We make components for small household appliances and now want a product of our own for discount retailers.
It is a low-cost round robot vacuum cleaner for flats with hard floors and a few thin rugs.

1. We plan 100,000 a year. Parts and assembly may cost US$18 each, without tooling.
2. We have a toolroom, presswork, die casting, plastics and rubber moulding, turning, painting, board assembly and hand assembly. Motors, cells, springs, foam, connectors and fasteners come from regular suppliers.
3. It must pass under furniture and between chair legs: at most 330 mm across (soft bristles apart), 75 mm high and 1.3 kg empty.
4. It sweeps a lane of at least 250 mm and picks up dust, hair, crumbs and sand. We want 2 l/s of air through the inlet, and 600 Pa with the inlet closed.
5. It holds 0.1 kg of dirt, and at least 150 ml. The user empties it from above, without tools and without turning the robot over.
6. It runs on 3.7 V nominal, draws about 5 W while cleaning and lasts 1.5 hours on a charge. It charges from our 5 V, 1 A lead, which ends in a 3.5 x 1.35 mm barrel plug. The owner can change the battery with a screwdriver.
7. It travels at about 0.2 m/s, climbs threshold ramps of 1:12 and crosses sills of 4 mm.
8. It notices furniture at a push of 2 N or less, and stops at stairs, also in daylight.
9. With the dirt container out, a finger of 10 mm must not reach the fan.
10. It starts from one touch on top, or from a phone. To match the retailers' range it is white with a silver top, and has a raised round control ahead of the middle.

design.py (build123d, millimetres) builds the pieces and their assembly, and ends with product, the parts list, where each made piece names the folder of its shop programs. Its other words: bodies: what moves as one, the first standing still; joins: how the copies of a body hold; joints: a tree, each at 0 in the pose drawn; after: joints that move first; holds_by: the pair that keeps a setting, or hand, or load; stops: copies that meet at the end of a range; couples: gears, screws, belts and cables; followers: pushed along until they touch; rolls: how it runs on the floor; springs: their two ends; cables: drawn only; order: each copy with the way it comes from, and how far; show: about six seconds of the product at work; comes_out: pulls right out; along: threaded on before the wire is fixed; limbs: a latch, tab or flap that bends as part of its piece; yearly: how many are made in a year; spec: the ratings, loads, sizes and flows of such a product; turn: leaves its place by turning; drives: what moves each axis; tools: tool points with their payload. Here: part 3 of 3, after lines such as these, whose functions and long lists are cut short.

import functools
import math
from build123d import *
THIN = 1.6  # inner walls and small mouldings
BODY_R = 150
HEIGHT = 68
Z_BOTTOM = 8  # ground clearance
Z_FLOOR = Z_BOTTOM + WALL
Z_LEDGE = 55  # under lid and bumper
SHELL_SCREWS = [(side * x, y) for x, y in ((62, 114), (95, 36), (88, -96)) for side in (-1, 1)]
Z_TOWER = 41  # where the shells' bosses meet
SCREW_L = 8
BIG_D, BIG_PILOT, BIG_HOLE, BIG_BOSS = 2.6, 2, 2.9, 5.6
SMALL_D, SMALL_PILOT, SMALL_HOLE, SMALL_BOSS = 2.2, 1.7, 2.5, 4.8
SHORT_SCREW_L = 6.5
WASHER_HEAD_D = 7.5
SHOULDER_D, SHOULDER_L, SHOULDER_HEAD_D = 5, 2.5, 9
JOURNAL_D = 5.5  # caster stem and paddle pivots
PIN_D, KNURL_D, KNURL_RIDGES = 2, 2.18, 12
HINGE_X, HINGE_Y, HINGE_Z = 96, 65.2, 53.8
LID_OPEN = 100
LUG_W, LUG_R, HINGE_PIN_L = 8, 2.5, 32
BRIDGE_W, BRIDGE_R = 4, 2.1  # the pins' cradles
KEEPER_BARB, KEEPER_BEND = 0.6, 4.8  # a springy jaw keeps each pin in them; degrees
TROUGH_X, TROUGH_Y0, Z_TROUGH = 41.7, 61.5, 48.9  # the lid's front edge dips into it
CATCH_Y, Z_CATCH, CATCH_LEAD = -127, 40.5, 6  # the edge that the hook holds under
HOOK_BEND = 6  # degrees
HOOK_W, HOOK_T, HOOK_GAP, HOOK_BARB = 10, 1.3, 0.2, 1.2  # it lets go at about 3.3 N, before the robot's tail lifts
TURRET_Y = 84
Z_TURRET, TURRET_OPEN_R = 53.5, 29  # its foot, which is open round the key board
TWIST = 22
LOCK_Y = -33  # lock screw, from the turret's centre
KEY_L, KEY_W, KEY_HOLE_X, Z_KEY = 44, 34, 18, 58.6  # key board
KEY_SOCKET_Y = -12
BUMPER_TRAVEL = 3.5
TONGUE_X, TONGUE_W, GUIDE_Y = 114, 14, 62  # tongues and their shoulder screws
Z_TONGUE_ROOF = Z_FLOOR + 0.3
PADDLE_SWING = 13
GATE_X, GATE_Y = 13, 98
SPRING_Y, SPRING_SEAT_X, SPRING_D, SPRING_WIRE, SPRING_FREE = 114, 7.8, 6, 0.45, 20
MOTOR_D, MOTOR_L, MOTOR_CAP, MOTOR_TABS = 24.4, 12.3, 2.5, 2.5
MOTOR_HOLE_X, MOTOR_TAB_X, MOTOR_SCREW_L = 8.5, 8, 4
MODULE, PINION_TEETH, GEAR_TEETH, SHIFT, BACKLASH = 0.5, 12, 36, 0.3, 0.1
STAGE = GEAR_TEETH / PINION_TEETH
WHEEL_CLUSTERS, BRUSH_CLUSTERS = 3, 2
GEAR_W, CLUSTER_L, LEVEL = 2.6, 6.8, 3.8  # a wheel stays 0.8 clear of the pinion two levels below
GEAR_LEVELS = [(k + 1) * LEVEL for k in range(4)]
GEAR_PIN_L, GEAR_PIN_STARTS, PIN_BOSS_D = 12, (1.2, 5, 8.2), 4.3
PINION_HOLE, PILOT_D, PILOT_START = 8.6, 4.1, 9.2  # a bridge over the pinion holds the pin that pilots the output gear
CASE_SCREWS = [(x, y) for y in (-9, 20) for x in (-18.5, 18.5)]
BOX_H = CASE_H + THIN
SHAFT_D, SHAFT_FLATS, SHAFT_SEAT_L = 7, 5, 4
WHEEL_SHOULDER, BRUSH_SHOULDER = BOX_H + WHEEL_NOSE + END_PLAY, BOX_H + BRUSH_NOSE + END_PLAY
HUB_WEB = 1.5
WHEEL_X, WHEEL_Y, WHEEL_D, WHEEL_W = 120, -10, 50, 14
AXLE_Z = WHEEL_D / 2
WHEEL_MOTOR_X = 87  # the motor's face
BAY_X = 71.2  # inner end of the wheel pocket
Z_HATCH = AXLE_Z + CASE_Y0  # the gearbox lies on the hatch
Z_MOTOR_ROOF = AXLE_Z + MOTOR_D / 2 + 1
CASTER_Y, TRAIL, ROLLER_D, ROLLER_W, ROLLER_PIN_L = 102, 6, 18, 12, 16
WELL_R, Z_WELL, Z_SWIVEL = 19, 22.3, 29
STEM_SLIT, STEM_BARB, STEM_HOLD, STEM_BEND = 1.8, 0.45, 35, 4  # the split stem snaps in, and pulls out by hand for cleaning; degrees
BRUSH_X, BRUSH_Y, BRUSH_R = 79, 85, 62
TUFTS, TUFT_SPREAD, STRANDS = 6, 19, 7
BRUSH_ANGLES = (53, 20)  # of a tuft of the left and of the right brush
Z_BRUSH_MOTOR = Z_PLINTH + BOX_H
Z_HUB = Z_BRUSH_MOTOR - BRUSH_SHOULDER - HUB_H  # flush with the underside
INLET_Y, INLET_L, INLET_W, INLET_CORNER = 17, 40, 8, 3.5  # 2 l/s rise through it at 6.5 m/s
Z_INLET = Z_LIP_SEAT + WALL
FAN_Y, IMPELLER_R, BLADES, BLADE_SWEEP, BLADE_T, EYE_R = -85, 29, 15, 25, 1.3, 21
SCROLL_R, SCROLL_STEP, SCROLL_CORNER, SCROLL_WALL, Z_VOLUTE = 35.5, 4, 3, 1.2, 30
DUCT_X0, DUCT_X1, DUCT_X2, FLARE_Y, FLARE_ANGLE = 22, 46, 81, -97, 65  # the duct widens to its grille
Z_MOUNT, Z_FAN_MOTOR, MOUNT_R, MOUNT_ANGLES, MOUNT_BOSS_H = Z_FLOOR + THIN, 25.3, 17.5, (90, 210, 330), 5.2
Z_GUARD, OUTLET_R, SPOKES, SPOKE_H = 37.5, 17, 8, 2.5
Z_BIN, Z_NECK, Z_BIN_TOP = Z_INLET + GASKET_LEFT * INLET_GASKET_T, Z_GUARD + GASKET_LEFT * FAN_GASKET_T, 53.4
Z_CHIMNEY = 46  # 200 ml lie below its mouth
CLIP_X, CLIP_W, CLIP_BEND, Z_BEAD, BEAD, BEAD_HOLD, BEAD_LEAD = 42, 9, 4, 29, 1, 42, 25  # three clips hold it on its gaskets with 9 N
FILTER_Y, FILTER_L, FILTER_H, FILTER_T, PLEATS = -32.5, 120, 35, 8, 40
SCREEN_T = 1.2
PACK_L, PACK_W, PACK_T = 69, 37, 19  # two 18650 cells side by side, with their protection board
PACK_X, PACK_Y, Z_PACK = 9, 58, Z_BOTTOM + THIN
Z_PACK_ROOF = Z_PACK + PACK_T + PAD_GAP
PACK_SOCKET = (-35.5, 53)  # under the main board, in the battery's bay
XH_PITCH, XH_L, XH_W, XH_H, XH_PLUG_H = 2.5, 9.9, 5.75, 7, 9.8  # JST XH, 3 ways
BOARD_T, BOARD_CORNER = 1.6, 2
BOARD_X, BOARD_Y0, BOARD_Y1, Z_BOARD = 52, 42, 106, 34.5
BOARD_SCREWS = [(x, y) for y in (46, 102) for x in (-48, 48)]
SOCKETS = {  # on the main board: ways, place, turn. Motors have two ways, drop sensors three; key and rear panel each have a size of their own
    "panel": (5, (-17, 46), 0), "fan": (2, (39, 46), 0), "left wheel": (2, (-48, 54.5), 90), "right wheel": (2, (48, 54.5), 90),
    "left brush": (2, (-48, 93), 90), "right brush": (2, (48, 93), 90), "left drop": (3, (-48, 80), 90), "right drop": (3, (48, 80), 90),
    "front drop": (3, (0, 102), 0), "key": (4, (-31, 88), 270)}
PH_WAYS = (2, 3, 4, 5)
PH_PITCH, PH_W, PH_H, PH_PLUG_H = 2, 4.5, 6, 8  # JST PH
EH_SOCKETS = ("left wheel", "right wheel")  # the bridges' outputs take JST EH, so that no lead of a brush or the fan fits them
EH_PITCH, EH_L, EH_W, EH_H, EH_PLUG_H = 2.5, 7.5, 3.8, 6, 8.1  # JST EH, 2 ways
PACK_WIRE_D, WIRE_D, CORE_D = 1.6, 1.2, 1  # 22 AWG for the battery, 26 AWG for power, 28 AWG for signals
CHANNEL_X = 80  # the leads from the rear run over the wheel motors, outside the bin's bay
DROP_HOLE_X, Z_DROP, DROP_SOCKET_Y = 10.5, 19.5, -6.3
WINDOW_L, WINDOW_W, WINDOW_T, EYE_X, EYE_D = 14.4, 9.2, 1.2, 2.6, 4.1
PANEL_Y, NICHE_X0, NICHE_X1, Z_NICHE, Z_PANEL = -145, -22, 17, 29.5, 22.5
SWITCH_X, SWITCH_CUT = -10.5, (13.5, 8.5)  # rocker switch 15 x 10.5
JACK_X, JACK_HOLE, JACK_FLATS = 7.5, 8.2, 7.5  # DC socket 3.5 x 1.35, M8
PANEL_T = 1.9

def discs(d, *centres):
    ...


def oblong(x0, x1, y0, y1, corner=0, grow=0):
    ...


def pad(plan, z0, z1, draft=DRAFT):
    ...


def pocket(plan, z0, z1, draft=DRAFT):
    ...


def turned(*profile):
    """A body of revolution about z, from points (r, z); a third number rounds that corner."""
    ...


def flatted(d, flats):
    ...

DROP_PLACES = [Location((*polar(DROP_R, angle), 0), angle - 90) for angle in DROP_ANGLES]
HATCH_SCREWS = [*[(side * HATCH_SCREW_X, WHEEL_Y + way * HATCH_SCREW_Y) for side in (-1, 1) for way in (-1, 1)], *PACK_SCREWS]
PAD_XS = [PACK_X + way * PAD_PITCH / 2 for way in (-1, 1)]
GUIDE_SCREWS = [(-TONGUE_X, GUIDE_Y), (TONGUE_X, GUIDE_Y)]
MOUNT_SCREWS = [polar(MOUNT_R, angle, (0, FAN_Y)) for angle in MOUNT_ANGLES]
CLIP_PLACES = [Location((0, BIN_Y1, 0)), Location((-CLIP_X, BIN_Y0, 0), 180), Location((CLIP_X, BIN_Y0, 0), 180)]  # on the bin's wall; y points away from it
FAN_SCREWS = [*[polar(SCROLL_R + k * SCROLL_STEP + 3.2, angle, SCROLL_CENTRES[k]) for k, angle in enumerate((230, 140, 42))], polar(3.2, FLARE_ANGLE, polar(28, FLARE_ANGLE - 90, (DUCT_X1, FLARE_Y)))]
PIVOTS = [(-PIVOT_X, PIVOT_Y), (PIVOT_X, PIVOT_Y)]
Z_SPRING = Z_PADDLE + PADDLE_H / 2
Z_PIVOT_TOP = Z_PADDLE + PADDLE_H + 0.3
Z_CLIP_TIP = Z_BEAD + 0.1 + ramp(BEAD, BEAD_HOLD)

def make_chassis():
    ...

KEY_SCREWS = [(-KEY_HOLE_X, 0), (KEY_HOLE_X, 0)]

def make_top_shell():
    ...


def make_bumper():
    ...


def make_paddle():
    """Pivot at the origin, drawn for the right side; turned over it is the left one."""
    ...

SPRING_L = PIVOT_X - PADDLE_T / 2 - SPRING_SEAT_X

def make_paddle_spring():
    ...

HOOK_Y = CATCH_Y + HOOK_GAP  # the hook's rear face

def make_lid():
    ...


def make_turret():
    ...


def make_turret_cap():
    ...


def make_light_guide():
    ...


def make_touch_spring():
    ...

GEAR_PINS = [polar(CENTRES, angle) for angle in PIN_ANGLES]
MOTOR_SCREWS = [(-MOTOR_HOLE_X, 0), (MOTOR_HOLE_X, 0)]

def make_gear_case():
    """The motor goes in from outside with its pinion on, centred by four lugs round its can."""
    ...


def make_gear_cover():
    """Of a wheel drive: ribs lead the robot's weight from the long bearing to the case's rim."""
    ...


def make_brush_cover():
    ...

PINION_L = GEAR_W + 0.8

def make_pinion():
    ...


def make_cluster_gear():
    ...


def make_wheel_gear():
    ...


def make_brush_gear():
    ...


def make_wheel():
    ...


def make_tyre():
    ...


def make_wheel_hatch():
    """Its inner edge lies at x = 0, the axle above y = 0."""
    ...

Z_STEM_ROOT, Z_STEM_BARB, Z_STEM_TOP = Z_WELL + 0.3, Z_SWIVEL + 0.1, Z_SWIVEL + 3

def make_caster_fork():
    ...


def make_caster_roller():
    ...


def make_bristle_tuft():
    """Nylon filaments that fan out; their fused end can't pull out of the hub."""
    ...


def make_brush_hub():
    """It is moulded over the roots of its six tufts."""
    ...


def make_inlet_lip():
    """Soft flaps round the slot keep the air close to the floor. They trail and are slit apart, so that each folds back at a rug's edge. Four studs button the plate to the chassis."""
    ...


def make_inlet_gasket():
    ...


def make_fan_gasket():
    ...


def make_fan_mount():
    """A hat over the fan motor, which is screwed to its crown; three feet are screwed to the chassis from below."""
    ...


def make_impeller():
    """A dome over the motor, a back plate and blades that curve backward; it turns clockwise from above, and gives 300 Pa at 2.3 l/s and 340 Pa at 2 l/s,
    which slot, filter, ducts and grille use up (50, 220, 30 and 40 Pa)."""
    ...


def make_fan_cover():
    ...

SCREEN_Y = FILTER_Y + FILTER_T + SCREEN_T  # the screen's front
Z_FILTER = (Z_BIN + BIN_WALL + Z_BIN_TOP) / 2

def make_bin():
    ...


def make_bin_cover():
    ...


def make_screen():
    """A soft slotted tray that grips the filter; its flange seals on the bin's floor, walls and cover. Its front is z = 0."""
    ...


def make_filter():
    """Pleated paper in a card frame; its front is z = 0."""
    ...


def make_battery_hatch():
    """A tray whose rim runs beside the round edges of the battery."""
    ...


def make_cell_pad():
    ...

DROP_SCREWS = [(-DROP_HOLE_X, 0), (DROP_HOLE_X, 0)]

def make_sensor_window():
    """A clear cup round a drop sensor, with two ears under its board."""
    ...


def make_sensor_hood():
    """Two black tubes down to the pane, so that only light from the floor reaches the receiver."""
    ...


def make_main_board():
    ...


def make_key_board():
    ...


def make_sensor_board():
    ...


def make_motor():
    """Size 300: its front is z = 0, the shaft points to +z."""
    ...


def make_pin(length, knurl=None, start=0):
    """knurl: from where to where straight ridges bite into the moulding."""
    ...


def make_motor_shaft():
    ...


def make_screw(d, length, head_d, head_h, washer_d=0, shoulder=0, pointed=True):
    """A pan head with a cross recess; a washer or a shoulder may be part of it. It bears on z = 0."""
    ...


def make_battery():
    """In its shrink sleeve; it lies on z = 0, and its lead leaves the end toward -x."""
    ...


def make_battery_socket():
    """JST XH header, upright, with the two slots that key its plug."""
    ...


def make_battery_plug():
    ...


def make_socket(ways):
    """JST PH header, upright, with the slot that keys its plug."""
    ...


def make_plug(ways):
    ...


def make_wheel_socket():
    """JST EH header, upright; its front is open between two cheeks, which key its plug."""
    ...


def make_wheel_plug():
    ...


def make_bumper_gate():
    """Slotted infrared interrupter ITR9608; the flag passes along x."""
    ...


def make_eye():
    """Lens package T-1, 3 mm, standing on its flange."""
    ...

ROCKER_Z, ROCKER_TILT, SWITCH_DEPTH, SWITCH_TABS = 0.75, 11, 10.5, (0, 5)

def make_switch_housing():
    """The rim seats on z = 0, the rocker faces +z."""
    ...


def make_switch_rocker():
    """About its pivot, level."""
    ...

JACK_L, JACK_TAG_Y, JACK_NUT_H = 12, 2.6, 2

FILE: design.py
def make_charge_socket():
    """The flange seats on z = 0, the plug enters from +z."""
    with BuildPart() as socket:
        pad(flatted(8, 7.3), -JACK_L, 0, 0)
        add(turned((0, 0), (5.1, 0), (5.1, 1), (4.6, 1.5), (0, 1.5)))
        pocket(discs(3.9), -7.5, 1.5, 0)
        pad(discs(1.3), -7.5, 0.5, 0)
        for y in (-JACK_TAG_Y, 0, JACK_TAG_Y):
            pad(oblong(-0.8, 0.8, y - 0.15, y + 0.15), -JACK_L - 5, -JACK_L, 0)
    return socket.part


def make_socket_nut():
    with BuildPart() as nut:
        with BuildSketch():
            RegularPolygon(5, 6, major_radius=False)
            Circle(4, mode=Mode.SUBTRACT)
        extrude(amount=-JACK_NUT_H)
    return nut.part


# ---- Places
UNITS = {  # the four gearboxes: the motor's face, and the way that its shaft points
    "left wheel": Plane((-WHEEL_MOTOR_X, WHEEL_Y, AXLE_Z), (0, -1, 0), (-1, 0, 0)), "right wheel": Plane((WHEEL_MOTOR_X, WHEEL_Y, AXLE_Z), (0, 1, 0), (1, 0, 0)),
    "left brush": Plane((-BRUSH_X, BRUSH_Y, Z_BRUSH_MOTOR), (1, 0, 0), (0, 0, -1)), "right brush": Plane((BRUSH_X, BRUSH_Y, Z_BRUSH_MOTOR), (1, 0, 0), (0, 0, -1))}
UNIT_PLACES = [plane.location for plane in UNITS.values()]
UNIT_CLUSTERS = (WHEEL_CLUSTERS, WHEEL_CLUSTERS, BRUSH_CLUSTERS, BRUSH_CLUSTERS)
UNIT_SHOULDERS = (WHEEL_SHOULDER, WHEEL_SHOULDER, BRUSH_SHOULDER, BRUSH_SHOULDER)
OUTPUT_TURNS = (90, 90, -BRUSH_ANGLES[0], -BRUSH_ANGLES[1])
BRUSH_PLACES = [Location((side * BRUSH_X, BRUSH_Y, Z_HUB), angle) for side, angle in zip((-1, 1), BRUSH_ANGLES)]
FAN_PLACE = Location((0, FAN_Y, Z_FAN_MOTOR), 90)
TURRET_PLACE = Location((0, TURRET_Y, 0))
SWITCH_PLACE = Plane((SWITCH_X, PANEL_Y, Z_PANEL), (1, 0, 0), (0, -1, 0)).location
JACK_PLACE = Plane((JACK_X, PANEL_Y, Z_PANEL), (1, 0, 0), (0, -1, 0)).location
FILTER_PLACE = Plane((0, SCREEN_Y, Z_FILTER), (1, 0, 0), (0, -1, 0)).location
Z_PARTS = Z_BOARD + BOARD_T
DOWN = Rot(180, 0, 0)
PACK_PLUG_PLACE = Pos(*PACK_SOCKET, Z_BOARD) * DOWN
PLUG_PLACES = {  # every socket, with its number of ways
    **{name: (ways, Location((*place, Z_PARTS), turn)) for name, (ways, place, turn) in SOCKETS.items()},
    **{f"sensor {k + 1}": (3, place * Pos(0, DROP_SOCKET_Y, Z_DROP + BOARD_T)) for k, place in enumerate(DROP_PLACES)},
    "turret": (4, TURRET_PLACE * Pos(0, KEY_SOCKET_Y, Z_KEY) * DOWN)}


def train(clusters, turn):
    """The places of the pinion and of each cluster, turned so that all teeth mesh with the output gear."""
    axes, places = [(0, 0), *GEAR_PINS[:clusters], (0, 0)], []
    for k in range(clusters, -1, -1):
        toward = math.degrees(math.atan2(axes[k + 1][1] - axes[k][1], axes[k + 1][0] - axes[k][0]))
        turn = (toward + STAGE * (toward + 180 + 180 / GEAR_TEETH - turn)) % (360 / PINION_TEETH)
        places.insert(0, Location((*axes[k], GEAR_LEVELS[k - 1] if k else GEAR_LEVELS[0] + GEAR_W + 0.3 - PINION_L), turn))
    return places


TRAINS = [[unit * place for place in train(clusters, turn)] for unit, clusters, turn in zip(UNIT_PLACES, UNIT_CLUSTERS, OUTPUT_TURNS)]
OUTPUTS = [unit * Rot(0, 0, turn) for unit, turn in zip(UNIT_PLACES, OUTPUT_TURNS)]


def ph_names(ways):
    return [name for name, (count, _) in PLUG_PLACES.items() if count == ways and name not in EH_SOCKETS]


def sockets_of(ways):
    return [PLUG_PLACES[name][1] for name in ph_names(ways)]


if __name__ == "__main__":
    big_screw, small_screw = make_screw(BIG_D, SCREW_L, 4.9, 2.1), make_screw(SMALL_D, SCREW_L, 4.2, 1.8)
    short_screw, motor_screw = make_screw(SMALL_D, SHORT_SCREW_L, 4.2, 1.8), make_screw(2, MOTOR_SCREW_L, 4, 1.6, pointed=False)
    washer_screw = make_screw(BIG_D, SCREW_L - 0.5, 4.9, 2, WASHER_HEAD_D)
    shoulder_screw = make_screw(BIG_D, SCREW_L - 1, 5.5, 1.8, SHOULDER_HEAD_D, SHOULDER_L)
    motor, shaft, gear_pin, brush_cover = make_motor(), make_motor_shaft(), make_pin(GEAR_PIN_L), make_brush_cover()
    hinge_pin, cell_pad, hood, eye = make_pin(HINGE_PIN_L, (19.5, 25)), make_cell_pad(), make_sensor_hood(), make_eye()
    case, cover, pinion, cluster, wheel_gear, brush_gear = make_gear_case(), make_gear_cover(), make_pinion(), make_cluster_gear(), make_wheel_gear(), make_brush_gear()
    wheel, tyre, hatch, hub, tuft = make_wheel(), make_tyre(), make_wheel_hatch(), make_brush_hub(), make_bristle_tuft()
    paddle, spring, gate, window, sensor = make_paddle(), make_paddle_spring(), make_bumper_gate(), make_sensor_window(), make_sensor_board()
    socket, plug = {ways: make_socket(ways) for ways in PH_WAYS}, {ways: make_plug(ways) for ways in PH_WAYS}
    wheel_socket, wheel_plug = make_wheel_socket(), make_wheel_plug()
    assembly = Compound(children=[
        Location() * make_chassis(),  # Chassis-1
        Location() * make_top_shell(),  # Top shell-1
        Location() * make_bumper(),  # Bumper-1
        Location() * make_lid(),  # Lid-1
        *[Location((side * (HINGE_X - HINGE_PIN_L / 2), HINGE_Y, HINGE_Z), (0, side * 90, 0)) * hinge_pin for side in (-1, 1)],  # Hinge pin
        TURRET_PLACE * make_turret(),  # Turret-1
        TURRET_PLACE * make_turret_cap(),  # Turret cap-1
        TURRET_PLACE * make_light_guide(),  # Light guide-1
        TURRET_PLACE * Pos(0, 0, Z_KEY) * make_key_board(),  # Key board-1
        TURRET_PLACE * Pos(0, 0, Z_KEY + BOARD_T) * make_touch_spring(),  # Touch spring-1
        *[TURRET_PLACE * Pos(x, y, Z_KEY + BOARD_T) * short_screw for x, y in KEY_SCREWS],  # Key screw
        TURRET_PLACE * Pos(0, LOCK_Y, Z_TURRET - THIN) * DOWN * big_screw,  # Turret screw-1
        *[Pos(x, y, Z_TOWER - THIN) * DOWN * big_screw for x, y in SHELL_SCREWS],  # Shell screw
        *[Pos(x, y, Z_TONGUE_ROOF) * DOWN * shoulder_screw for x, y in GUIDE_SCREWS],  # Bumper screw
        *[Location((*pivot, Z_SPRING), (0, flip, 0)) * paddle for pivot, flip in zip(PIVOTS, (180, 0))],  # Paddle
        *[Pos(x, y, Z_PIVOT_TOP) * washer_screw for x, y in PIVOTS],  # Paddle screw
        *[Location((side * SPRING_SEAT_X, SPRING_Y, Z_SPRING), (0, side * 90, 0)) * spring for side in (-1, 1)],  # Paddle spring
        *[unit * case for unit in UNIT_PLACES],  # Gear case
        *[unit * cover for unit in UNIT_PLACES[:2]],  # Gear cover
        *[unit * brush_cover for unit in UNIT_PLACES[2:]],  # Brush cover
        *[unit * motor for unit in UNIT_PLACES[:2]],  # Wheel motor
        *[unit * shaft for unit in UNIT_PLACES[:2]],  # Wheel motor shaft
        *[unit * motor for unit in UNIT_PLACES[2:]],  # Brush motor
        *[unit * shaft for unit in UNIT_PLACES[2:]],  # Brush motor shaft
        *[unit * Pos(x, y, THIN) * motor_screw for unit in (*UNIT_PLACES, FAN_PLACE) for x, y in MOTOR_SCREWS],  # Motor screw
        *[places[0] * pinion for places in TRAINS],  # Pinion
        *[place * cluster for places in TRAINS for place in places[1:]],  # Cluster gear
        *[unit * Pos(*GEAR_PINS[k], GEAR_PIN_STARTS[k]) * gear_pin for unit, count in zip(UNIT_PLACES, UNIT_CLUSTERS) for k in range(count)],  # Gear pin
        *[unit * Pos(0, 0, PILOT_START) * gear_pin for unit in UNIT_PLACES],  # Pilot pin
        *[place * wheel_gear for place in OUTPUTS[:2]],  # Wheel gear
        *[place * brush_gear for place in OUTPUTS[2:]],  # Brush gear
        *[unit * Pos(x, y, BOX_H) * small_screw for k, unit in enumerate(UNIT_PLACES) for x, y in (CASE_SCREWS if k < 2 else CASE_SCREWS[3:])],  # Gearbox screw
        *[unit * Pos(x, y, BOX_H + THIN) * small_screw for unit in UNIT_PLACES[2:] for x, y in CASE_SCREWS[:3]],  # Brush unit screw
        *[place * wheel for place in OUTPUTS[:2]],  # Wheel
        *[place * tyre for place in OUTPUTS[:2]],  # Tyre
        *[place * Pos(0, 0, shoulder + SHAFT_SEAT_L + HUB_WEB) * washer_screw for place, shoulder in zip(OUTPUTS, UNIT_SHOULDERS)],  # Hub screw
        *[Location((side * BAY_X, WHEEL_Y, 0), 90 - side * 90) * hatch for side in (-1, 1)],  # Wheel hatch
        *[Pos(x, y, Z_HATCH - THIN) * DOWN * big_screw for x, y in HATCH_SCREWS],  # Hatch screw
        *[place * hub for place in BRUSH_PLACES],  # Brush hub
        *[place * Rot(0, 0, 360 * k / TUFTS) * tuft for place in BRUSH_PLACES for k in range(TUFTS)],  # Bristle tuft

        Pos(0, CASTER_Y, 0) * make_caster_fork(),  # Caster fork-1
        Location((0, CASTER_Y - TRAIL, ROLLER_D / 2), (0, 90, 0)) * make_caster_roller(),  # Caster roller-1
        Location((-ROLLER_PIN_L / 2, CASTER_Y - TRAIL, ROLLER_D / 2), (0, 90, 0)) * make_pin(ROLLER_PIN_L, (ROLLER_PIN_L - 1.6, ROLLER_PIN_L - 0.2)),  # Roller pin-1
        Location() * make_inlet_lip(),  # Inlet lip-1
        Pos(0, 0, Z_INLET) * make_inlet_gasket(),  # Inlet gasket-1
        FAN_PLACE * motor,  # Fan motor-1
        FAN_PLACE * shaft,  # Fan motor shaft-1
        Pos(0, FAN_Y, 0) * make_fan_mount(),  # Fan mount-1
        *[Pos(x, y, Z_FLOOR) * DOWN * short_screw for x, y in MOUNT_SCREWS],  # Mount screw
        Pos(0, FAN_Y, 0) * make_impeller(),  # Impeller-1
        Location() * make_fan_cover(),  # Fan cover-1
        *[Pos(x, y, Z_VOLUTE + THIN) * big_screw for x, y in FAN_SCREWS],  # Fan screw
        Pos(0, FAN_Y, Z_GUARD) * make_fan_gasket(),  # Fan gasket-1
        Location() * make_bin(),  # Bin-1
        Location() * make_bin_cover(),  # Bin cover-1
        FILTER_PLACE * make_screen(),  # Screen-1
        FILTER_PLACE * Pos(0, 0, SCREEN_T) * make_filter(),  # Filter-1
        Pos(PACK_X, PACK_Y, Z_PACK) * make_battery(),  # Battery-1
        *[Pos(x, PACK_Y, Z_PACK_ROOF) * DOWN * cell_pad for x in PAD_XS],  # Cell pad
        Location() * make_battery_hatch(),  # Battery hatch-1
        PACK_PLUG_PLACE * make_battery_socket(),  # Battery socket-1
        PACK_PLUG_PLACE * make_battery_plug(),  # Battery plug-1
        Pos(0, 0, Z_BOARD) * make_main_board(),  # Main board-1
        *[Pos(x, y, Z_PARTS) * big_screw for x, y in BOARD_SCREWS],  # Board screw
        *[Pos(side * GATE_X, GATE_Y, Z_PARTS) * gate for side in (-1, 1)],  # Bumper gate
        *[place * window for place in DROP_PLACES],  # Sensor window
        *[place * hood for place in DROP_PLACES],  # Sensor hood
        *[place * Pos(0, 0, Z_DROP) * sensor for place in DROP_PLACES],  # Sensor board
        *[place * Pos(-EYE_X, 0, Z_DROP) * DOWN * eye for place in DROP_PLACES],  # Floor diode
        *[place * Pos(EYE_X, 0, Z_DROP) * DOWN * eye for place in DROP_PLACES],  # Floor receiver
        *[place * Pos(x, y, Z_DROP + BOARD_T) * small_screw for place in DROP_PLACES for x, y in DROP_SCREWS],  # Sensor screw
        *[place * socket[2] for place in sockets_of(2)],  # Socket 2 way
        *[place * socket[3] for place in sockets_of(3)],  # Socket 3 way
        *[place * socket[4] for place in sockets_of(4)],  # Socket 4 way
        *[place * socket[5] for place in sockets_of(5)],  # Socket 5 way
        *[place * plug[2] for place in sockets_of(2)],  # Plug 2 way
        *[place * plug[3] for place in sockets_of(3)],  # Plug 3 way
        *[place * plug[4] for place in sockets_of(4)],  # Plug 4 way
        *[place * plug[5] for place in sockets_of(5)],  # Plug 5 way
        *[PLUG_PLACES[name][1] * wheel_socket for name in EH_SOCKETS],  # Wheel socket
        *[PLUG_PLACES[name][1] * wheel_plug for name in EH_SOCKETS],  # Wheel plug
        SWITCH_PLACE * make_switch_housing(),  # Switch housing-1
        SWITCH_PLACE * Location((0, 0, ROCKER_Z), (0, -ROCKER_TILT, 0)) * make_switch_rocker(),  # Switch rocker-1
        JACK_PLACE * make_charge_socket(),  # Charge socket-1
        JACK_PLACE * Pos(0, 0, -PANEL_T) * make_socket_nut(),  # Socket nut-1
    ])


# ---- The product's description
def copies(name, *numbers):
    return [f"{name}-{n}" for n in numbers]


def first(name, count):
    return copies(name, *range(1, count + 1))


def xyz(vector):
    return [round(value, 3) for value in vector]


def put(what, way=(0, 0, 1), travel=60):
    return {"put": [what] if isinstance(what, str) else what, "from": xyz(way), "travel": travel}


def made(name, material, finish, **more):
    return {name: {"folder": name.lower().replace(" ", "_"), "material": material, "finish": finish, **more}}


def bought(what, material, finish, grams, **more):
    return {"bought": what, "material": material, "finish": finish, "grams": grams, **more}


def motor_unit(name, rpm):
    what = f"small brushed DC motor 300, 3.7 V, {rpm} rpm, with varistor and knurled shaft"
    threads = [{"male": False, "d": 2, "pitch": 0.4, "from": [x, y, 0], "to": [x, y, -3]} for x, y in MOTOR_SCREWS]
    return {name: bought(what, "steel", "zinc steel", 21.6, threads=threads), f"{name} shaft": bought(what, "steel", "steel", 0.25)}


def own_thread(what, length, grams):
    return bought(what, "steel", "zinc steel", grams, threads=[{"male": True, "d": BIG_D, "pitch": -1.17, "from": [0, 0, 0], "to": [0, 0, -length]}])


def plug_copy(name, kind="Plug"):
    if name in EH_SOCKETS:
        return f"Wheel {kind.lower()}-{EH_SOCKETS.index(name) + 1}"
    ways = PLUG_PLACES[name][0]
    return f"{kind} {ways} way-{ph_names(ways).index(name) + 1}"


BELOW = (0, 0, -1)
CLIPS = dict(zip(("front clip", "left clip", "right clip"), CLIP_PLACES))
BOARD_OF = {**{name: "Main board-1" for name in SOCKETS}, **{f"sensor {n}": f"Sensor board-{n}" for n in (1, 2, 3)}, "turret": "Key board-1"}
bodies, joints, couples, joins, unit_steps = {}, [], [], [], []
for k, (unit, plane) in enumerate(UNITS.items()):
    n, side, kind, out = k + 1, k % 2 + 1, ("Wheel", "Brush")[k // 2], plane.z_dir
    numbers = [sum(UNIT_CLUSTERS[:k]) + i + 1 for i in range(UNIT_CLUSTERS[k])]
    axis = [-1, 0, 0] if k < 2 else [0, 0, 2 * side - 3]  # wheels roll forward, brushes sweep inward
    gears = [f"Pinion-{n}", *copies("Cluster gear", *numbers), f"{kind} gear-{side}"]
    names = [f"{unit} rotor", *[f"{unit} gear {i + 1}" for i in range(len(numbers))], unit]
    tufts = copies("Bristle tuft", *range(TUFTS * (side - 1) + 1, TUFTS * side + 1))
    bodies.update({name: [gear] for name, gear in zip(names, gears)})
    bodies[names[0]].append(f"{kind} motor shaft-{side}")
    bodies[unit] += [f"Hub screw-{n}", *([f"Wheel-{side}", f"Tyre-{side}"] if k < 2 else [f"Brush hub-{side}", *tufts])]
    joints += [{"name": name, "type": "hinge", "on": "chassis", "moves": name, "at": xyz(place.position), "axis": axis}
               for name, place in zip(names, [*TRAINS[k], OUTPUTS[k] * Pos(0, 0, BOX_H)])][::-1]
    couples += [{"follows": names[i], "drive": names[i + 1], "ratio": -STAGE, "between": [gears[i], gears[i + 1]]} for i in range(len(numbers), -1, -1)]
    pins = [*copies("Gear pin", *numbers), f"Pilot pin-{n}"]
    joins += [[f"Pinion-{n}", f"{kind} motor shaft-{side}", "press"], *[[pin, f"Gear case-{n}", "press"] for pin in pins]]  # the cover and the output gear trap the pins
    joins += [[f"Tyre-{side}", f"Wheel-{side}", "press"]] if k < 2 else [[f"Brush hub-{side}", tuft, "overmould"] for tuft in tufts]
    unit_steps.append({"group": f"{unit} motor", "steps": [{"put": [f"{kind} motor-{side}", f"{kind} motor shaft-{side}"]}, put(gears[0], out, 15)]})
    steps = [{"put": [f"Gear case-{n}"]}, put(pins, out, 25),  # an anvil through the pinion's hole backs the pilot pin's bridge
             put(f"@{unit} motor", -out, 15), put(copies("Motor screw", 2 * n - 1, 2 * n), out, 25),
             *[put(gear, out, 25) for gear in gears[1:]], put(f"{'Gear' if k < 2 else 'Brush'} cover-{side}", out, 25),
             put(copies("Gearbox screw", *(range(4 * k + 1, 4 * k + 5) if k < 2 else [k + 7])), out, 25)]
    if k < 2:
        steps += [put(f"Wheel-{side}", out, 15), put(f"Tyre-{side}", out, 20), put(f"Hub screw-{n}", out, 20)]
    else:
        unit_steps.append({"group": f"{unit} head", "steps": [{"put": tufts}, put(f"Brush hub-{side}", travel=20)]})  # in the hub's mould
    unit_steps.append({"group": f"{unit} unit", "steps": steps})


def lead(d, colour, *corners):
    """A wire along straight runs, its corners rounded to 3.5 diameters."""
    points, through = [Vector(corner) for corner in corners], []
    ways = [(b - a).normalized() for a, b in zip(points, points[1:])]
    for point, way_in, way_out in zip(points[1:], ways, ways[1:]):
        back = 3.5 * d * math.tan(math.radians(way_in.get_angle(way_out)) / 2)
        through += [(point - way_in * back, way_in), (point + way_out * back, way_out)]
    through = [(points[0], ways[0]), *through, (points[-1], ways[-1])]
    through = [a for a, b in zip(through, through[1:]) if (b[0] - a[0]).length > 0.3] + through[-1:]
    return {"d": d, "finish": f"{colour} plastic", "through": [["chassis", xyz(point), xyz(way)] for point, way in through]}


def into(name, pole=0, rise=4.8):
    """The last two corners of a lead, over and in one way of a plug."""
    place = PLUG_PLACES[name][1]
    pitch, height = (EH_PITCH, EH_PLUG_H) if name in EH_SOCKETS else (PH_PITCH, PH_PLUG_H)
    return [tuple((place * Pos(pole * pitch / 2, 0, height + z)).position) for z in (rise, 0)]


def forward(side, name, pole, level):
    """From behind a wheel pocket, through the fork on its roof and along the board's rear edge into a plug; level: the lead's place in the stack."""
    x, z, top = side * CHANNEL_X, Z_MOTOR_ROOF + THIN + 1 + 1.3 * level, into(name, pole, 4.3 + 1.25 * level)
    return [(x, WHEEL_Y - 22, z), (x, WHEEL_Y + 22, z), (x, top[0][1] - 10, top[0][2]), (x, top[0][1], top[0][2]), *top]


SENSOR_CORES = ("red", "yellow", "black")
KEY_LOOP = [(0, 63, 1, -1), (-36, 63, 1, -1), (-36, 52, 1, 1), (34, 52, -1, 1), (34, 85, -1, -1)]  # corners, and the way in which the cores lie side by side there
cables = []
for side, hand in ((-1, "left"), (1, "right")):
    for pole, colour in ((-1, "red"), (1, "black")):
        x, y, z, top = side * (WHEEL_MOTOR_X - MOTOR_L - 1.5), WHEEL_Y + pole * 1.5, Z_MOTOR_ROOF + 5.5 - pole, into(f"{hand} wheel", pole)
        cables.append(lead(WIRE_D, colour, (x, WHEEL_Y + pole * MOTOR_TAB_X, AXLE_Z + 1.2), (x, y, Z_MOTOR_ROOF - 3), (x, y, z), (x, top[0][1], z), (side * (BOARD_X + 5), *top[0][1:]), *top))
        x, z, top = side * (BRUSH_X + pole * MOTOR_TAB_X), Z_BRUSH_MOTOR + MOTOR_L + 1.5, into(f"{hand} brush", pole, 7)
        cables.append(lead(WIRE_D, colour, (x, BRUSH_Y + 1.2, z), (x, top[0][1], z), *top))
    for pole, colour in zip((-2, 0, 2), SENSOR_CORES):
        start, top = into(f"sensor {side + 2}", pole, 13.5 + 0.55 * pole), into(f"{hand} drop", pole, 4)
        z = start[0][2]
        cables.append(lead(CORE_D, colour, *start[::-1], (side * (BRUSH_X + 3), 57, z), (side * 62, 72, z), (side * 58, top[0][1], top[0][2]), *top))
for level, (pole, colour) in enumerate(((1, "black"), (-1, "red"))):
    y, low, z = FAN_Y - 4 - 0.8 * pole, Z_FLOOR + 0.9, Z_VOLUTE - 1
    cables.append(lead(WIRE_D, colour, (1, FAN_Y - pole * (MOTOR_TAB_X - 0.2), low), (3.5, FAN_Y - 0.8 * pole, low), (20, FAN_Y - 0.8 * pole, low), (DUCT_X1 - 5, y, low), (DUCT_X1 - 5, y, z),
                       (DUCT_X1 + 8, y, z), (CHANNEL_X, FAN_Y + 20, z + 1.5 * level), *forward(1, "fan", pole, level)))
JACK_END, SWITCH_END = PANEL_Y + JACK_L + 5, PANEL_Y + SWITCH_DEPTH + 6
for level, (pole, colour, x, y, z) in enumerate([(-4, "black", JACK_X, JACK_END, Z_PANEL - JACK_TAG_Y), (-2, "white", SWITCH_X + SWITCH_TABS[0], SWITCH_END, Z_PANEL - 0.8),
                                                 (2, "white", SWITCH_X + SWITCH_TABS[1], SWITCH_END, Z_PANEL + 0.8), (4, "red", JACK_X, JACK_END, Z_PANEL + JACK_TAG_Y)]):
    run = JACK_END + 4.3
    cables.append(lead(WIRE_D, colour, (x, y, z), (x, run, z), (-35, run, z), (-CHANNEL_X, FAN_Y + 5, z + 8), *forward(-1, "panel", pole, level)))
for pole, d, colour in ((-1, PACK_WIRE_D, "red"), (0, PACK_WIRE_D, "black"), (1, CORE_D, "yellow")):
    x, y, z = PACK_SOCKET[0] + pole * XH_PITCH, PACK_Y + 12 - 2 * pole, Z_PACK + 6
    cables.append(lead(d, colour, (PACK_X - PACK_L / 2, y, z), (x, y, z), (x, PACK_SOCKET[1], z), (x, PACK_SOCKET[1], Z_BOARD - XH_PLUG_H)))
for pole, colour in zip((-2, 0, 2), SENSOR_CORES):
    cables.append(lead(CORE_D, colour, *into("sensor 2", pole, 19)[::-1], *into("front drop", pole, 4)))
for pole, colour in zip((-3, -1, 1, 3), ("red", "yellow", "white", "black")):  # 220 long, so that the top shell lies beside the chassis while it is plugged in
    top = into("key", pole, 3.5)
    z = top[0][2]
    start = into("turret", pole, Z_KEY - PH_PLUG_H - z + 0.5)
    loop = [(x + 0.6 * pole * across, y + 0.6 * pole * along, start[0][2]) for x, y, across, along in KEY_LOOP]
    cables.append(lead(CORE_D, colour, *start[::-1], *loop, *top))

WHITE, SILVER, BLACK, NATURAL = "white plastic", "#c4c8ce paint", "black plastic", "#ece8dc plastic"
product = {
    "name": "Round robot vacuum cleaner",
    "yearly": 100000,
    "pieces": {
        **made("Chassis", "ABS", WHITE), **made("Top shell", "ABS", WHITE), **made("Bumper", "ABS", WHITE), **made("Lid", "ABS", SILVER),
        **made("Turret", "ABS", SILVER), **made("Turret cap", "ABS", "#b4b8c0 paint"), **made("Light guide", "PC", WHITE),
        **made("Gear case", "ABS", BLACK), **made("Gear cover", "PA6", BLACK), **made("Brush cover", "PA6", BLACK),
        **made("Pinion", "PA6", NATURAL), **made("Cluster gear", "acetal (POM)", NATURAL),
        **made("Wheel gear", "acetal (POM)", NATURAL), **made("Brush gear", "acetal (POM)", NATURAL),
        **made("Wheel", "ABS", WHITE), **made("Tyre", "TPE", "dark grey rubber"), **made("Wheel hatch", "ABS", WHITE), **made("Brush hub", "ABS", BLACK),
        **made("Caster fork", "acetal (POM)", WHITE), **made("Caster roller", "PA6", BLACK), **made("Inlet lip", "TPE", "dark grey rubber"),
        **made("Inlet gasket", "foam", "black foam"), **made("Fan gasket", "foam", "black foam"), **made("Impeller", "ABS", NATURAL), **made("Fan cover", "ABS", BLACK),
        **made("Fan mount", "ABS", BLACK), **made("Cell pad", "foam", "black foam"), **made("Sensor hood", "ABS", BLACK),
        **made("Bin", "SAN", "clear"), **made("Bin cover", "TPU", "clear"), **made("Screen", "TPU", "grey rubber"),
        **made("Paddle", "acetal (POM)", BLACK), **made("Paddle spring", "stainless steel 304", "stainless steel"), **made("Touch spring", "spring steel", "tin"),
        **made("Battery hatch", "ABS", WHITE), **made("Sensor window", "PC", "clear"),
        **made("Main board", "FR4", "green plastic"), **made("Key board", "FR4", "green plastic"), **made("Sensor board", "FR4", "green plastic"),
        **motor_unit("Wheel motor", 8000), **motor_unit("Brush motor", 4300), **motor_unit("Fan motor", 12000),
        "Battery": bought("lithium-ion battery pack 1S2P 18650, 3.7 V 3000 mAh, welded, with 5 A protection board and 10k NTC thermistor", "steel", "#2f6fd0 plastic", 77),
        "Battery socket": bought("JST XH header, upright, 3 ways, 3 A", "pa66", NATURAL, 0.4),
        "Battery plug": bought("JST XH plug with crimp contacts, 3 ways, 3 A", "pa66", WHITE, 0.4),
        "Filter": bought(f"pleated fine dust filter {FILTER_L} x {FILTER_H} x {FILTER_T}", "paper", "white paper", 4),
        "Bristle tuft": bought("bundle of 0.2 mm nylon brush filaments, cut to length, one end fused", "nylon", BLACK, 0.4, flexible=True),
        "Floor diode": bought("infrared diode IR204, 3 mm, 940 nm, 20 mA", "epoxy", "#5a6fa8 plastic", 0.1),
        "Floor receiver": bought("phototransistor SFH309 FA, 3 mm, with daylight filter", "epoxy", BLACK, 0.1),
        "Bumper gate": bought("slotted infrared interrupter ITR9608", "pc", BLACK, 0.7),
        **{f"Socket {ways} way": bought(f"JST PH header, upright, {ways} ways, 2 A", "pa66", NATURAL, 0.1 * ways) for ways in PH_WAYS},
        **{f"Plug {ways} way": bought(f"JST PH plug with crimp contacts, {ways} ways, 2 A", "pa66", WHITE, 0.1 * ways) for ways in PH_WAYS},
        "Wheel socket": bought("JST EH header, upright, 2 ways, 3 A", "pa66", NATURAL, 0.2),
        "Wheel plug": bought("JST EH plug with crimp contacts, 2 ways, 3 A", "pa66", WHITE, 0.2),
        "Switch housing": bought("snap-in rocker switch KCD11, on-off, 3 A", "pa66", BLACK, 1.4),
        "Switch rocker": bought("snap-in rocker switch KCD11, on-off, 3 A", "pa66", BLACK, 0.5),
        "Charge socket": bought("DC power socket 3.5 x 1.35 with M8 neck, 5 V 1 A", "pa6, glass-filled", BLACK, 1, threads=[{"male": True, "d": 8, "pitch": 0.75, "from": [0, 0, -JACK_L], "to": [0, 0, 0]}]),
        "Socket nut": bought("panel nut M8 x 0.75", "brass", "nickel", 0.6, threads=[{"male": False, "d": 8, "pitch": 0.75, "from": [0, 0, -JACK_NUT_H], "to": [0, 0, 0]}]),
        **{f"{name} pin": {"bought": f"ISO2338 {PIN_D}x{GEAR_PIN_L}"} for name in ("Gear", "Pilot")},
        "Hinge pin": bought(f"knurled pin {PIN_D} x {HINGE_PIN_L}, straight knurl near one end", "steel", "nickel", 0.8),
        "Roller pin": bought(f"knurled pin {PIN_D} x {ROLLER_PIN_L}, straight knurl at one end", "steel", "nickel", 0.4),
        "Motor screw": {"bought": f"ISO7045 M2x{MOTOR_SCREW_L}"},
        **{f"{name} screw": {"bought": f"TAPPING {BIG_D}x{SCREW_L}"} for name in ("Shell", "Turret", "Hatch", "Fan", "Board")},
        **{f"{name} screw": {"bought": f"TAPPING {SMALL_D}x{SCREW_L}"} for name in ("Gearbox", "Brush unit", "Sensor")},
        **{f"{name} screw": {"bought": f"TAPPING {SMALL_D}x{SHORT_SCREW_L}"} for name in ("Key", "Mount")},
        **{f"{name} screw": own_thread(f"washer-head tapping screw {BIG_D} x {SCREW_L - 0.5}, cross recess", SCREW_L - 0.5, 0.6) for name in ("Hub", "Paddle")},
        "Bumper screw": own_thread(f"shoulder tapping screw {BIG_D} x {SCREW_L - 1}, shoulder {SHOULDER_D} x {SHOULDER_L}, cross recess", SCREW_L - 1, 1.1)},
    "bodies": {
        "chassis": ["Chassis-1"], **bodies, "fan": ["Fan motor shaft-1", "Impeller-1"],
        "caster": ["Caster fork-1", "Roller pin-1"], "roller": ["Caster roller-1"],
        "bumper": ["Bumper-1"], "left paddle": ["Paddle-1"], "right paddle": ["Paddle-2"],
        "lid": ["Lid-1", *first("Hinge pin", 2)], "bin": ["Bin-1", "Bin cover-1", "Screen-1", "Filter-1"], "rocker": ["Switch rocker-1"]},
    "joins": [
        *joins, ["Impeller-1", "Fan motor shaft-1", "press"], ["Roller pin-1", "Caster fork-1", "press"],
        *[[pin, "Lid-1", "press"] for pin in first("Hinge pin", 2)], ["Bin cover-1", "Bin-1", "press"], ["Filter-1", "Screen-1", "press"],
        *[[foam, "Chassis-1", "glue"] for foam in first("Cell pad", 2)], ["Inlet lip-1", "Chassis-1", "snap"],
        ["Battery socket-1", "Main board-1", "solder"], ["Battery plug-1", "Battery socket-1", "press"],
        ["Inlet gasket-1", "Chassis-1", "glue"], ["Fan gasket-1", "Fan cover-1", "glue"],
        ["Turret cap-1", "Turret-1", "glue"], ["Light guide-1", "Turret cap-1", "glue"], ["Touch spring-1", "Key board-1", "solder"],
        ["Switch housing-1", "Chassis-1", "snap"], *[[gate, "Main board-1", "solder"] for gate in first("Bumper gate", 2)],
        *[[f"Floor {eye}-{n}", f"Sensor board-{n}", "solder"] for eye in ("diode", "receiver") for n in (1, 2, 3)],
        *[[plug_copy(name, "Socket"), board, "solder"] for name, board in BOARD_OF.items()], *[[plug_copy(name), plug_copy(name, "Socket"), "press"] for name in PLUG_PLACES]],
    "joints": [
        *joints,
        {"name": "fan", "type": "hinge", "on": "chassis", "moves": "fan", "at": [0, FAN_Y, Z_FAN_MOTOR], "axis": [0, 0, -1]},
        {"name": "caster swivel", "type": "hinge", "on": "chassis", "moves": "caster", "at": [0, CASTER_Y, Z_WELL + 3], "axis": [0, 0, 1]},
        {"name": "caster roller", "type": "hinge", "on": "caster", "moves": "roller", "at": [0, CASTER_Y - TRAIL, ROLLER_D / 2], "axis": [-1, 0, 0]},
        {"name": "bumper", "type": "slide", "on": "chassis", "moves": "bumper", "at": [0, GUIDE_Y, Z_BOTTOM + 1], "axis": [0, -1, 0], "range": [0, BUMPER_TRAVEL]},  # hit aslant, it also yaws by 1 degree
        *[{"name": name, "type": "hinge", "on": "chassis", "moves": name, "at": [*pivot, Z_SPRING], "axis": [0, 0, way], "range": [0, PADDLE_SWING]}
          for name, pivot, way in zip(("left paddle", "right paddle"), PIVOTS, (1, -1))],
        {"name": "lid", "type": "hinge", "on": "chassis", "moves": "lid", "at": [0, HINGE_Y, HINGE_Z], "axis": [-1, 0, 0], "range": [0, LID_OPEN], "after": {"hook": HOOK_BEND}},  # a pull on the tab bends the hook
        {"name": "bin", "type": "slide", "on": "chassis", "moves": "bin", "at": [0, 0, Z_BIN], "axis": [0, 0, 1], "range": [0, 50], "comes_out": True, "holds_by": "hand",
         "after": {"hook": HOOK_BEND, "lid": LID_OPEN, **dict.fromkeys(CLIPS, CLIP_BEND)}},  # only lifted is it in the hand; seated, the clips hold it, and a pull on the ears bends them
        {"name": "main switch", "type": "hinge", "on": "chassis", "moves": "rocker", "at": [SWITCH_X, PANEL_Y - ROCKER_Z, Z_PANEL], "axis": [0, 0, 1], "range": [0, 2 * ROCKER_TILT]}],
    "limbs": [{"name": "hook", "of": "Lid-1", "box": [[-HOOK_W, HOOK_Y - 2, Z_CATCH - 4], [HOOK_W, HOOK_Y + 3, Z_LEDGE]], "at": [0, HOOK_Y + HOOK_T / 2, Z_LEDGE], "axis": [1, 0, 0], "range": [0, HOOK_BEND]},
              *[{"name": name, "of": "Chassis-1", "box": [xyz((place * Pos(way * (CLIP_W / 2 + 0.5), 1.5 + way * 2, z)).position) for way, z in ((-1, Z_INLET + 0.1), (1, Z_CLIP_TIP + 4))],
                 "at": xyz((place * Pos(0, 2, Z_INLET + 0.1)).position), "axis": xyz(-place.x_axis.direction), "range": [0, CLIP_BEND]} for name, place in CLIPS.items()],
              *[{"name": name, "of": "Top shell-1", "box": [[x - BRIDGE_W / 2 - 0.1, HINGE_Y, Z_TROUGH + 0.3], [x + BRIDGE_W / 2 + 0.1, HINGE_Y + 2.6, HINGE_Z + 2.1]],
                 "at": [x, HINGE_Y + 1.6, Z_TROUGH + 0.3], "axis": [-1, 0, 0], "range": [0, KEEPER_BEND]} for name, x in (("left hinge jaw", -HINGE_X), ("right hinge jaw", HINGE_X))],
              *[{"name": name, "of": "Caster fork-1", "box": [[-JOURNAL_D, 0.2 * way, Z_STEM_ROOT + 0.2], [JOURNAL_D, JOURNAL_D * way, Z_STEM_TOP + 1]],
                 "at": [0, CASTER_Y + way * (JOURNAL_D + STEM_SLIT) / 4, Z_STEM_ROOT + 0.2], "axis": [way, 0, 0], "range": [0, STEM_BEND]} for name, way in (("front stem leg", 1), ("rear stem leg", -1))]],
    "stops": [{"joint": "bumper", "at": end, "between": ["Bumper-1", "Bumper screw-1"]} for end in (0, BUMPER_TRAVEL)]
             + [{"joint": "lid", "at": end, "between": ["Lid-1", "Top shell-1"]} for end in (0, LID_OPEN)] + [{"joint": "bin", "at": 0, "between": ["Bin-1", "Chassis-1"]}],
    "couples": couples,
    "followers": [{"joint": name, "between": [f"Paddle-{n}", "Bumper-1"], "toward": -1} for n, name in ((1, "left paddle"), (2, "right paddle"))],
    "springs": [{"copy": f"Paddle spring-{n}", "from": ["chassis", [side * SPRING_SEAT_X, SPRING_Y, Z_SPRING]], "to": [name, [side * (SPRING_SEAT_X + SPRING_L), SPRING_Y, Z_SPRING]]}
                for n, side, name in ((1, -1, "left paddle"), (2, 1, "right paddle"))],
    "rolls": {"along": [0, 1, 0], "wheels": [["left wheel", "Tyre-1"], ["right wheel", "Tyre-2"], ["caster roller", "Caster roller-1"]]},
    "drives": [  # motor torque x ratio x 0.9 a stage
        *[{"joint": name, "by": [f"Wheel motor-{n}", f"Wheel motor shaft-{n}"], "rated": 0.037, "peak": 0.21, "speed": 490, "brake": False} for n, name in ((1, "left wheel"), (2, "right wheel"))],
        *[{"joint": name, "by": [f"Brush motor-{n}", f"Brush motor shaft-{n}"], "rated": 0.012, "peak": 0.059, "speed": 765, "brake": False} for n, name in ((1, "left brush"), (2, "right brush"))],
        {"joint": "fan", "by": ["Fan motor-1", "Fan motor shaft-1"], "rated": 0.0019, "peak": 0.0056, "speed": 48000, "brake": False}],
    "tools": [{"on": "Bin-1", "at": [0, 5, Z_CHIMNEY], "payload_kg": 0.1}],
    # Rails: 5 V 1 A from a USB lead, through the charge socket, a diode against reversed plugs and a transistor that cuts off above 6.5 V, to the charger (TP4056, 1 A, stopped by the battery's thermistor).
    #   3.7 V from the battery, whose own board guards its cells and its lead, through the only XH plug, a 3 A fuse and two transistors that the main switch opens, which cut all drives:
    #   1.4 A running, 3 A at most, as the motors start in turn; 0.2 mA asleep. The rear panel's switch and socket share the only five-way plug.
    #   3 V 0.3 A from a regulator behind the switch, for radio controller, gyroscope and start key; a branch that the controller pulses feeds all five infrared diodes.
    # Wheel motors (0.2 A, 1 A stalled): one bridge of an HR8833 each, which also brakes them, and a shunt that tells of a jam; their leads rise through the pockets' roofs to the only two EH sockets.
    # Brush motors (0.1 A, 0.43 A stalled) and fan motor (0.7 A, 2 A stalled): low-side switches with freewheel diodes, and shunts by which the controller cuts off a blocked one; wires to the brush and fan sockets.
    # Drop sensors: three cores each, to analogue inputs, read lit and dark. Start key and lamp: four cores. Bumper gates: on the main board.
    "cables": cables,
    "order": [
        *unit_steps,
        {"group": "caster", "steps": [{"put": ["Caster fork-1"]}, put("Caster roller-1", BELOW, 20), put("Roller pin-1", (1, 0, 0), 30)]},
        {"group": "fan", "steps": [{"put": ["Fan mount-1"]}, put(["Fan motor-1", "Fan motor shaft-1"], BELOW, 30), put(copies("Motor screw", 9, 10), travel=15), put("Impeller-1", travel=25)]},
        *[{"group": f"drop sensor {n}", "steps": [{"put": [f"Sensor board-{n}"]}, put(plug_copy(f"sensor {n}", "Socket"), travel=10), put([f"Floor diode-{n}", f"Floor receiver-{n}"], BELOW, 10)]} for n in (1, 2, 3)],
        {"group": "main board", "steps": [{"put": ["Main board-1"]}, put([*first("Bumper gate", 2), *[plug_copy(name, "Socket") for name in SOCKETS]], travel=15), put("Battery socket-1", BELOW, 15)]},
        {"group": "key board", "steps": [{"put": ["Key board-1"]}, put(plug_copy("turret", "Socket"), BELOW, 10), put("Touch spring-1", travel=10)]},
        {"group": "cap", "steps": [{"put": ["Turret cap-1"]}, put("Light guide-1", BELOW, 10)]},
        {"group": "turret", "steps": [{"put": ["Turret-1"]}, put("@cap", travel=10)]},
        {"group": "top", "steps": [
            {"put": ["Top shell-1"]}, put("@key board", travel=20), put(first("Key screw", 2), travel=20),
            put("@turret", travel=20) | {"turn": {"at": [0, TURRET_Y, 0], "axis": [0, 0, 1], "angle": -TWIST}}, put("Turret screw-1", BELOW, 30),
            put(plug_copy("turret"), BELOW, 30)]},
        {"group": "lid", "steps": [{"put": ["Lid-1"]}, *[put(f"Hinge pin-{n}", (side, 0, 0), 40) for n, side in ((1, -1), (2, 1))]]},
        {"group": "filter", "steps": [{"put": ["Screen-1"]}, put("Filter-1", (0, -1, 0), 15)]},
        {"group": "bin", "steps": [{"put": ["Bin-1"]}, put("@filter", travel=45), put("Bin cover-1", travel=10)]},
        {"put": ["Chassis-1"]},
        put("@caster", BELOW, 30), put("Inlet lip-1", BELOW, 10), put("Inlet gasket-1"), put(first("Cell pad", 2), BELOW, 30),
        put(first("Sensor window", 3)), put(first("Sensor hood", 3)), *[put(f"@drop sensor {n}") for n in (1, 2, 3)], put(first("Sensor screw", 6)),
        put("Charge socket-1", (0, -1, 0), 25), {"put": ["Socket nut-1"], "path": [[0, 18, 0], [0, 0, 40]]}, put(["Switch housing-1", "Switch rocker-1"], (0, -1, 0), 25),
        put("@fan"), put(first("Mount screw", 3), BELOW, 15), put("Fan cover-1"), put(first("Fan screw", 4)), put("Fan gasket-1"),
        put("@left brush unit"), put("@right brush unit"), put(first("Brush unit screw", 6), BELOW, 25),
        put("@left wheel unit", BELOW), put("@right wheel unit", BELOW), put(first("Wheel hatch", 2), BELOW, 15), put(first("Hatch screw", 4), BELOW, 20),
        put("@main board"), put(first("Board screw", 4)), put([plug_copy(name) for name in PLUG_PLACES if name not in ("turret", "key")]),
        put(first("Paddle", 2)), put(first("Paddle screw", 2)), put(first("Paddle spring", 2)),
        put(plug_copy("key")), put("@top"), put(first("Shell screw", 6), BELOW, 45), put("@bin"), put("@lid", travel=25),
        put("Bumper-1", (0, 1, 0), 150), put(first("Bumper screw", 2), BELOW, 15),
        put("@left brush head", BELOW, 15), put("@right brush head", BELOW, 15), put(copies("Hub screw", 3, 4), BELOW, 15),
        put("Battery plug-1", BELOW, 30), put("Battery-1", BELOW, 30), put("Battery hatch-1", BELOW, 15), put(copies("Hatch screw", 5, 6), BELOW, 20)],
    "show": [
        {"move": {"main switch": 2 * ROCKER_TILT}, "seconds": 0.3}, {"light": True, "seconds": 0.2},
        {"move": {"roll": 380, "left brush": 1380, "right brush": 1380, "fan": 7200}, "seconds": 1.8, "steady": True},
        {"move": {"bumper": BUMPER_TRAVEL, "roll": 384, "left brush": 1530, "right brush": 1530, "fan": 8000}, "seconds": 0.2},
        {"move": {"bumper": 0, "roll": 200, "left brush": 2160, "right brush": 2160, "fan": 11520}, "seconds": 0.9},
        {"move": {"hook": HOOK_BEND}, "seconds": 0.1}, {"move": {"lid": LID_OPEN}, "seconds": 0.9}, {"move": dict.fromkeys(CLIPS, CLIP_BEND), "seconds": 0.1}, {"move": {"bin": 50}, "seconds": 0.5},
        {"move": {"bin": 0}, "seconds": 0.4}, {"move": dict.fromkeys(CLIPS, 0), "seconds": 0.1}, {"move": {"lid": 0}, "seconds": 0.7}, {"move": {"hook": 0}, "seconds": 0.1}],
    "spec": {
        "size": [2 * BODY_R, None, HEIGHT], "grams": 1000,
        "volts": 3.7, "watts": 5, "run_hours": 1.5,
        "flows": [{"of": "air", "bar": 0.006, "in": [0, INLET_Y, Z_BOTTOM + 1], "out": [(DUCT_X0 + DUCT_X1) / 2, -BODY_R + 14, Z_PANEL]}]},
}
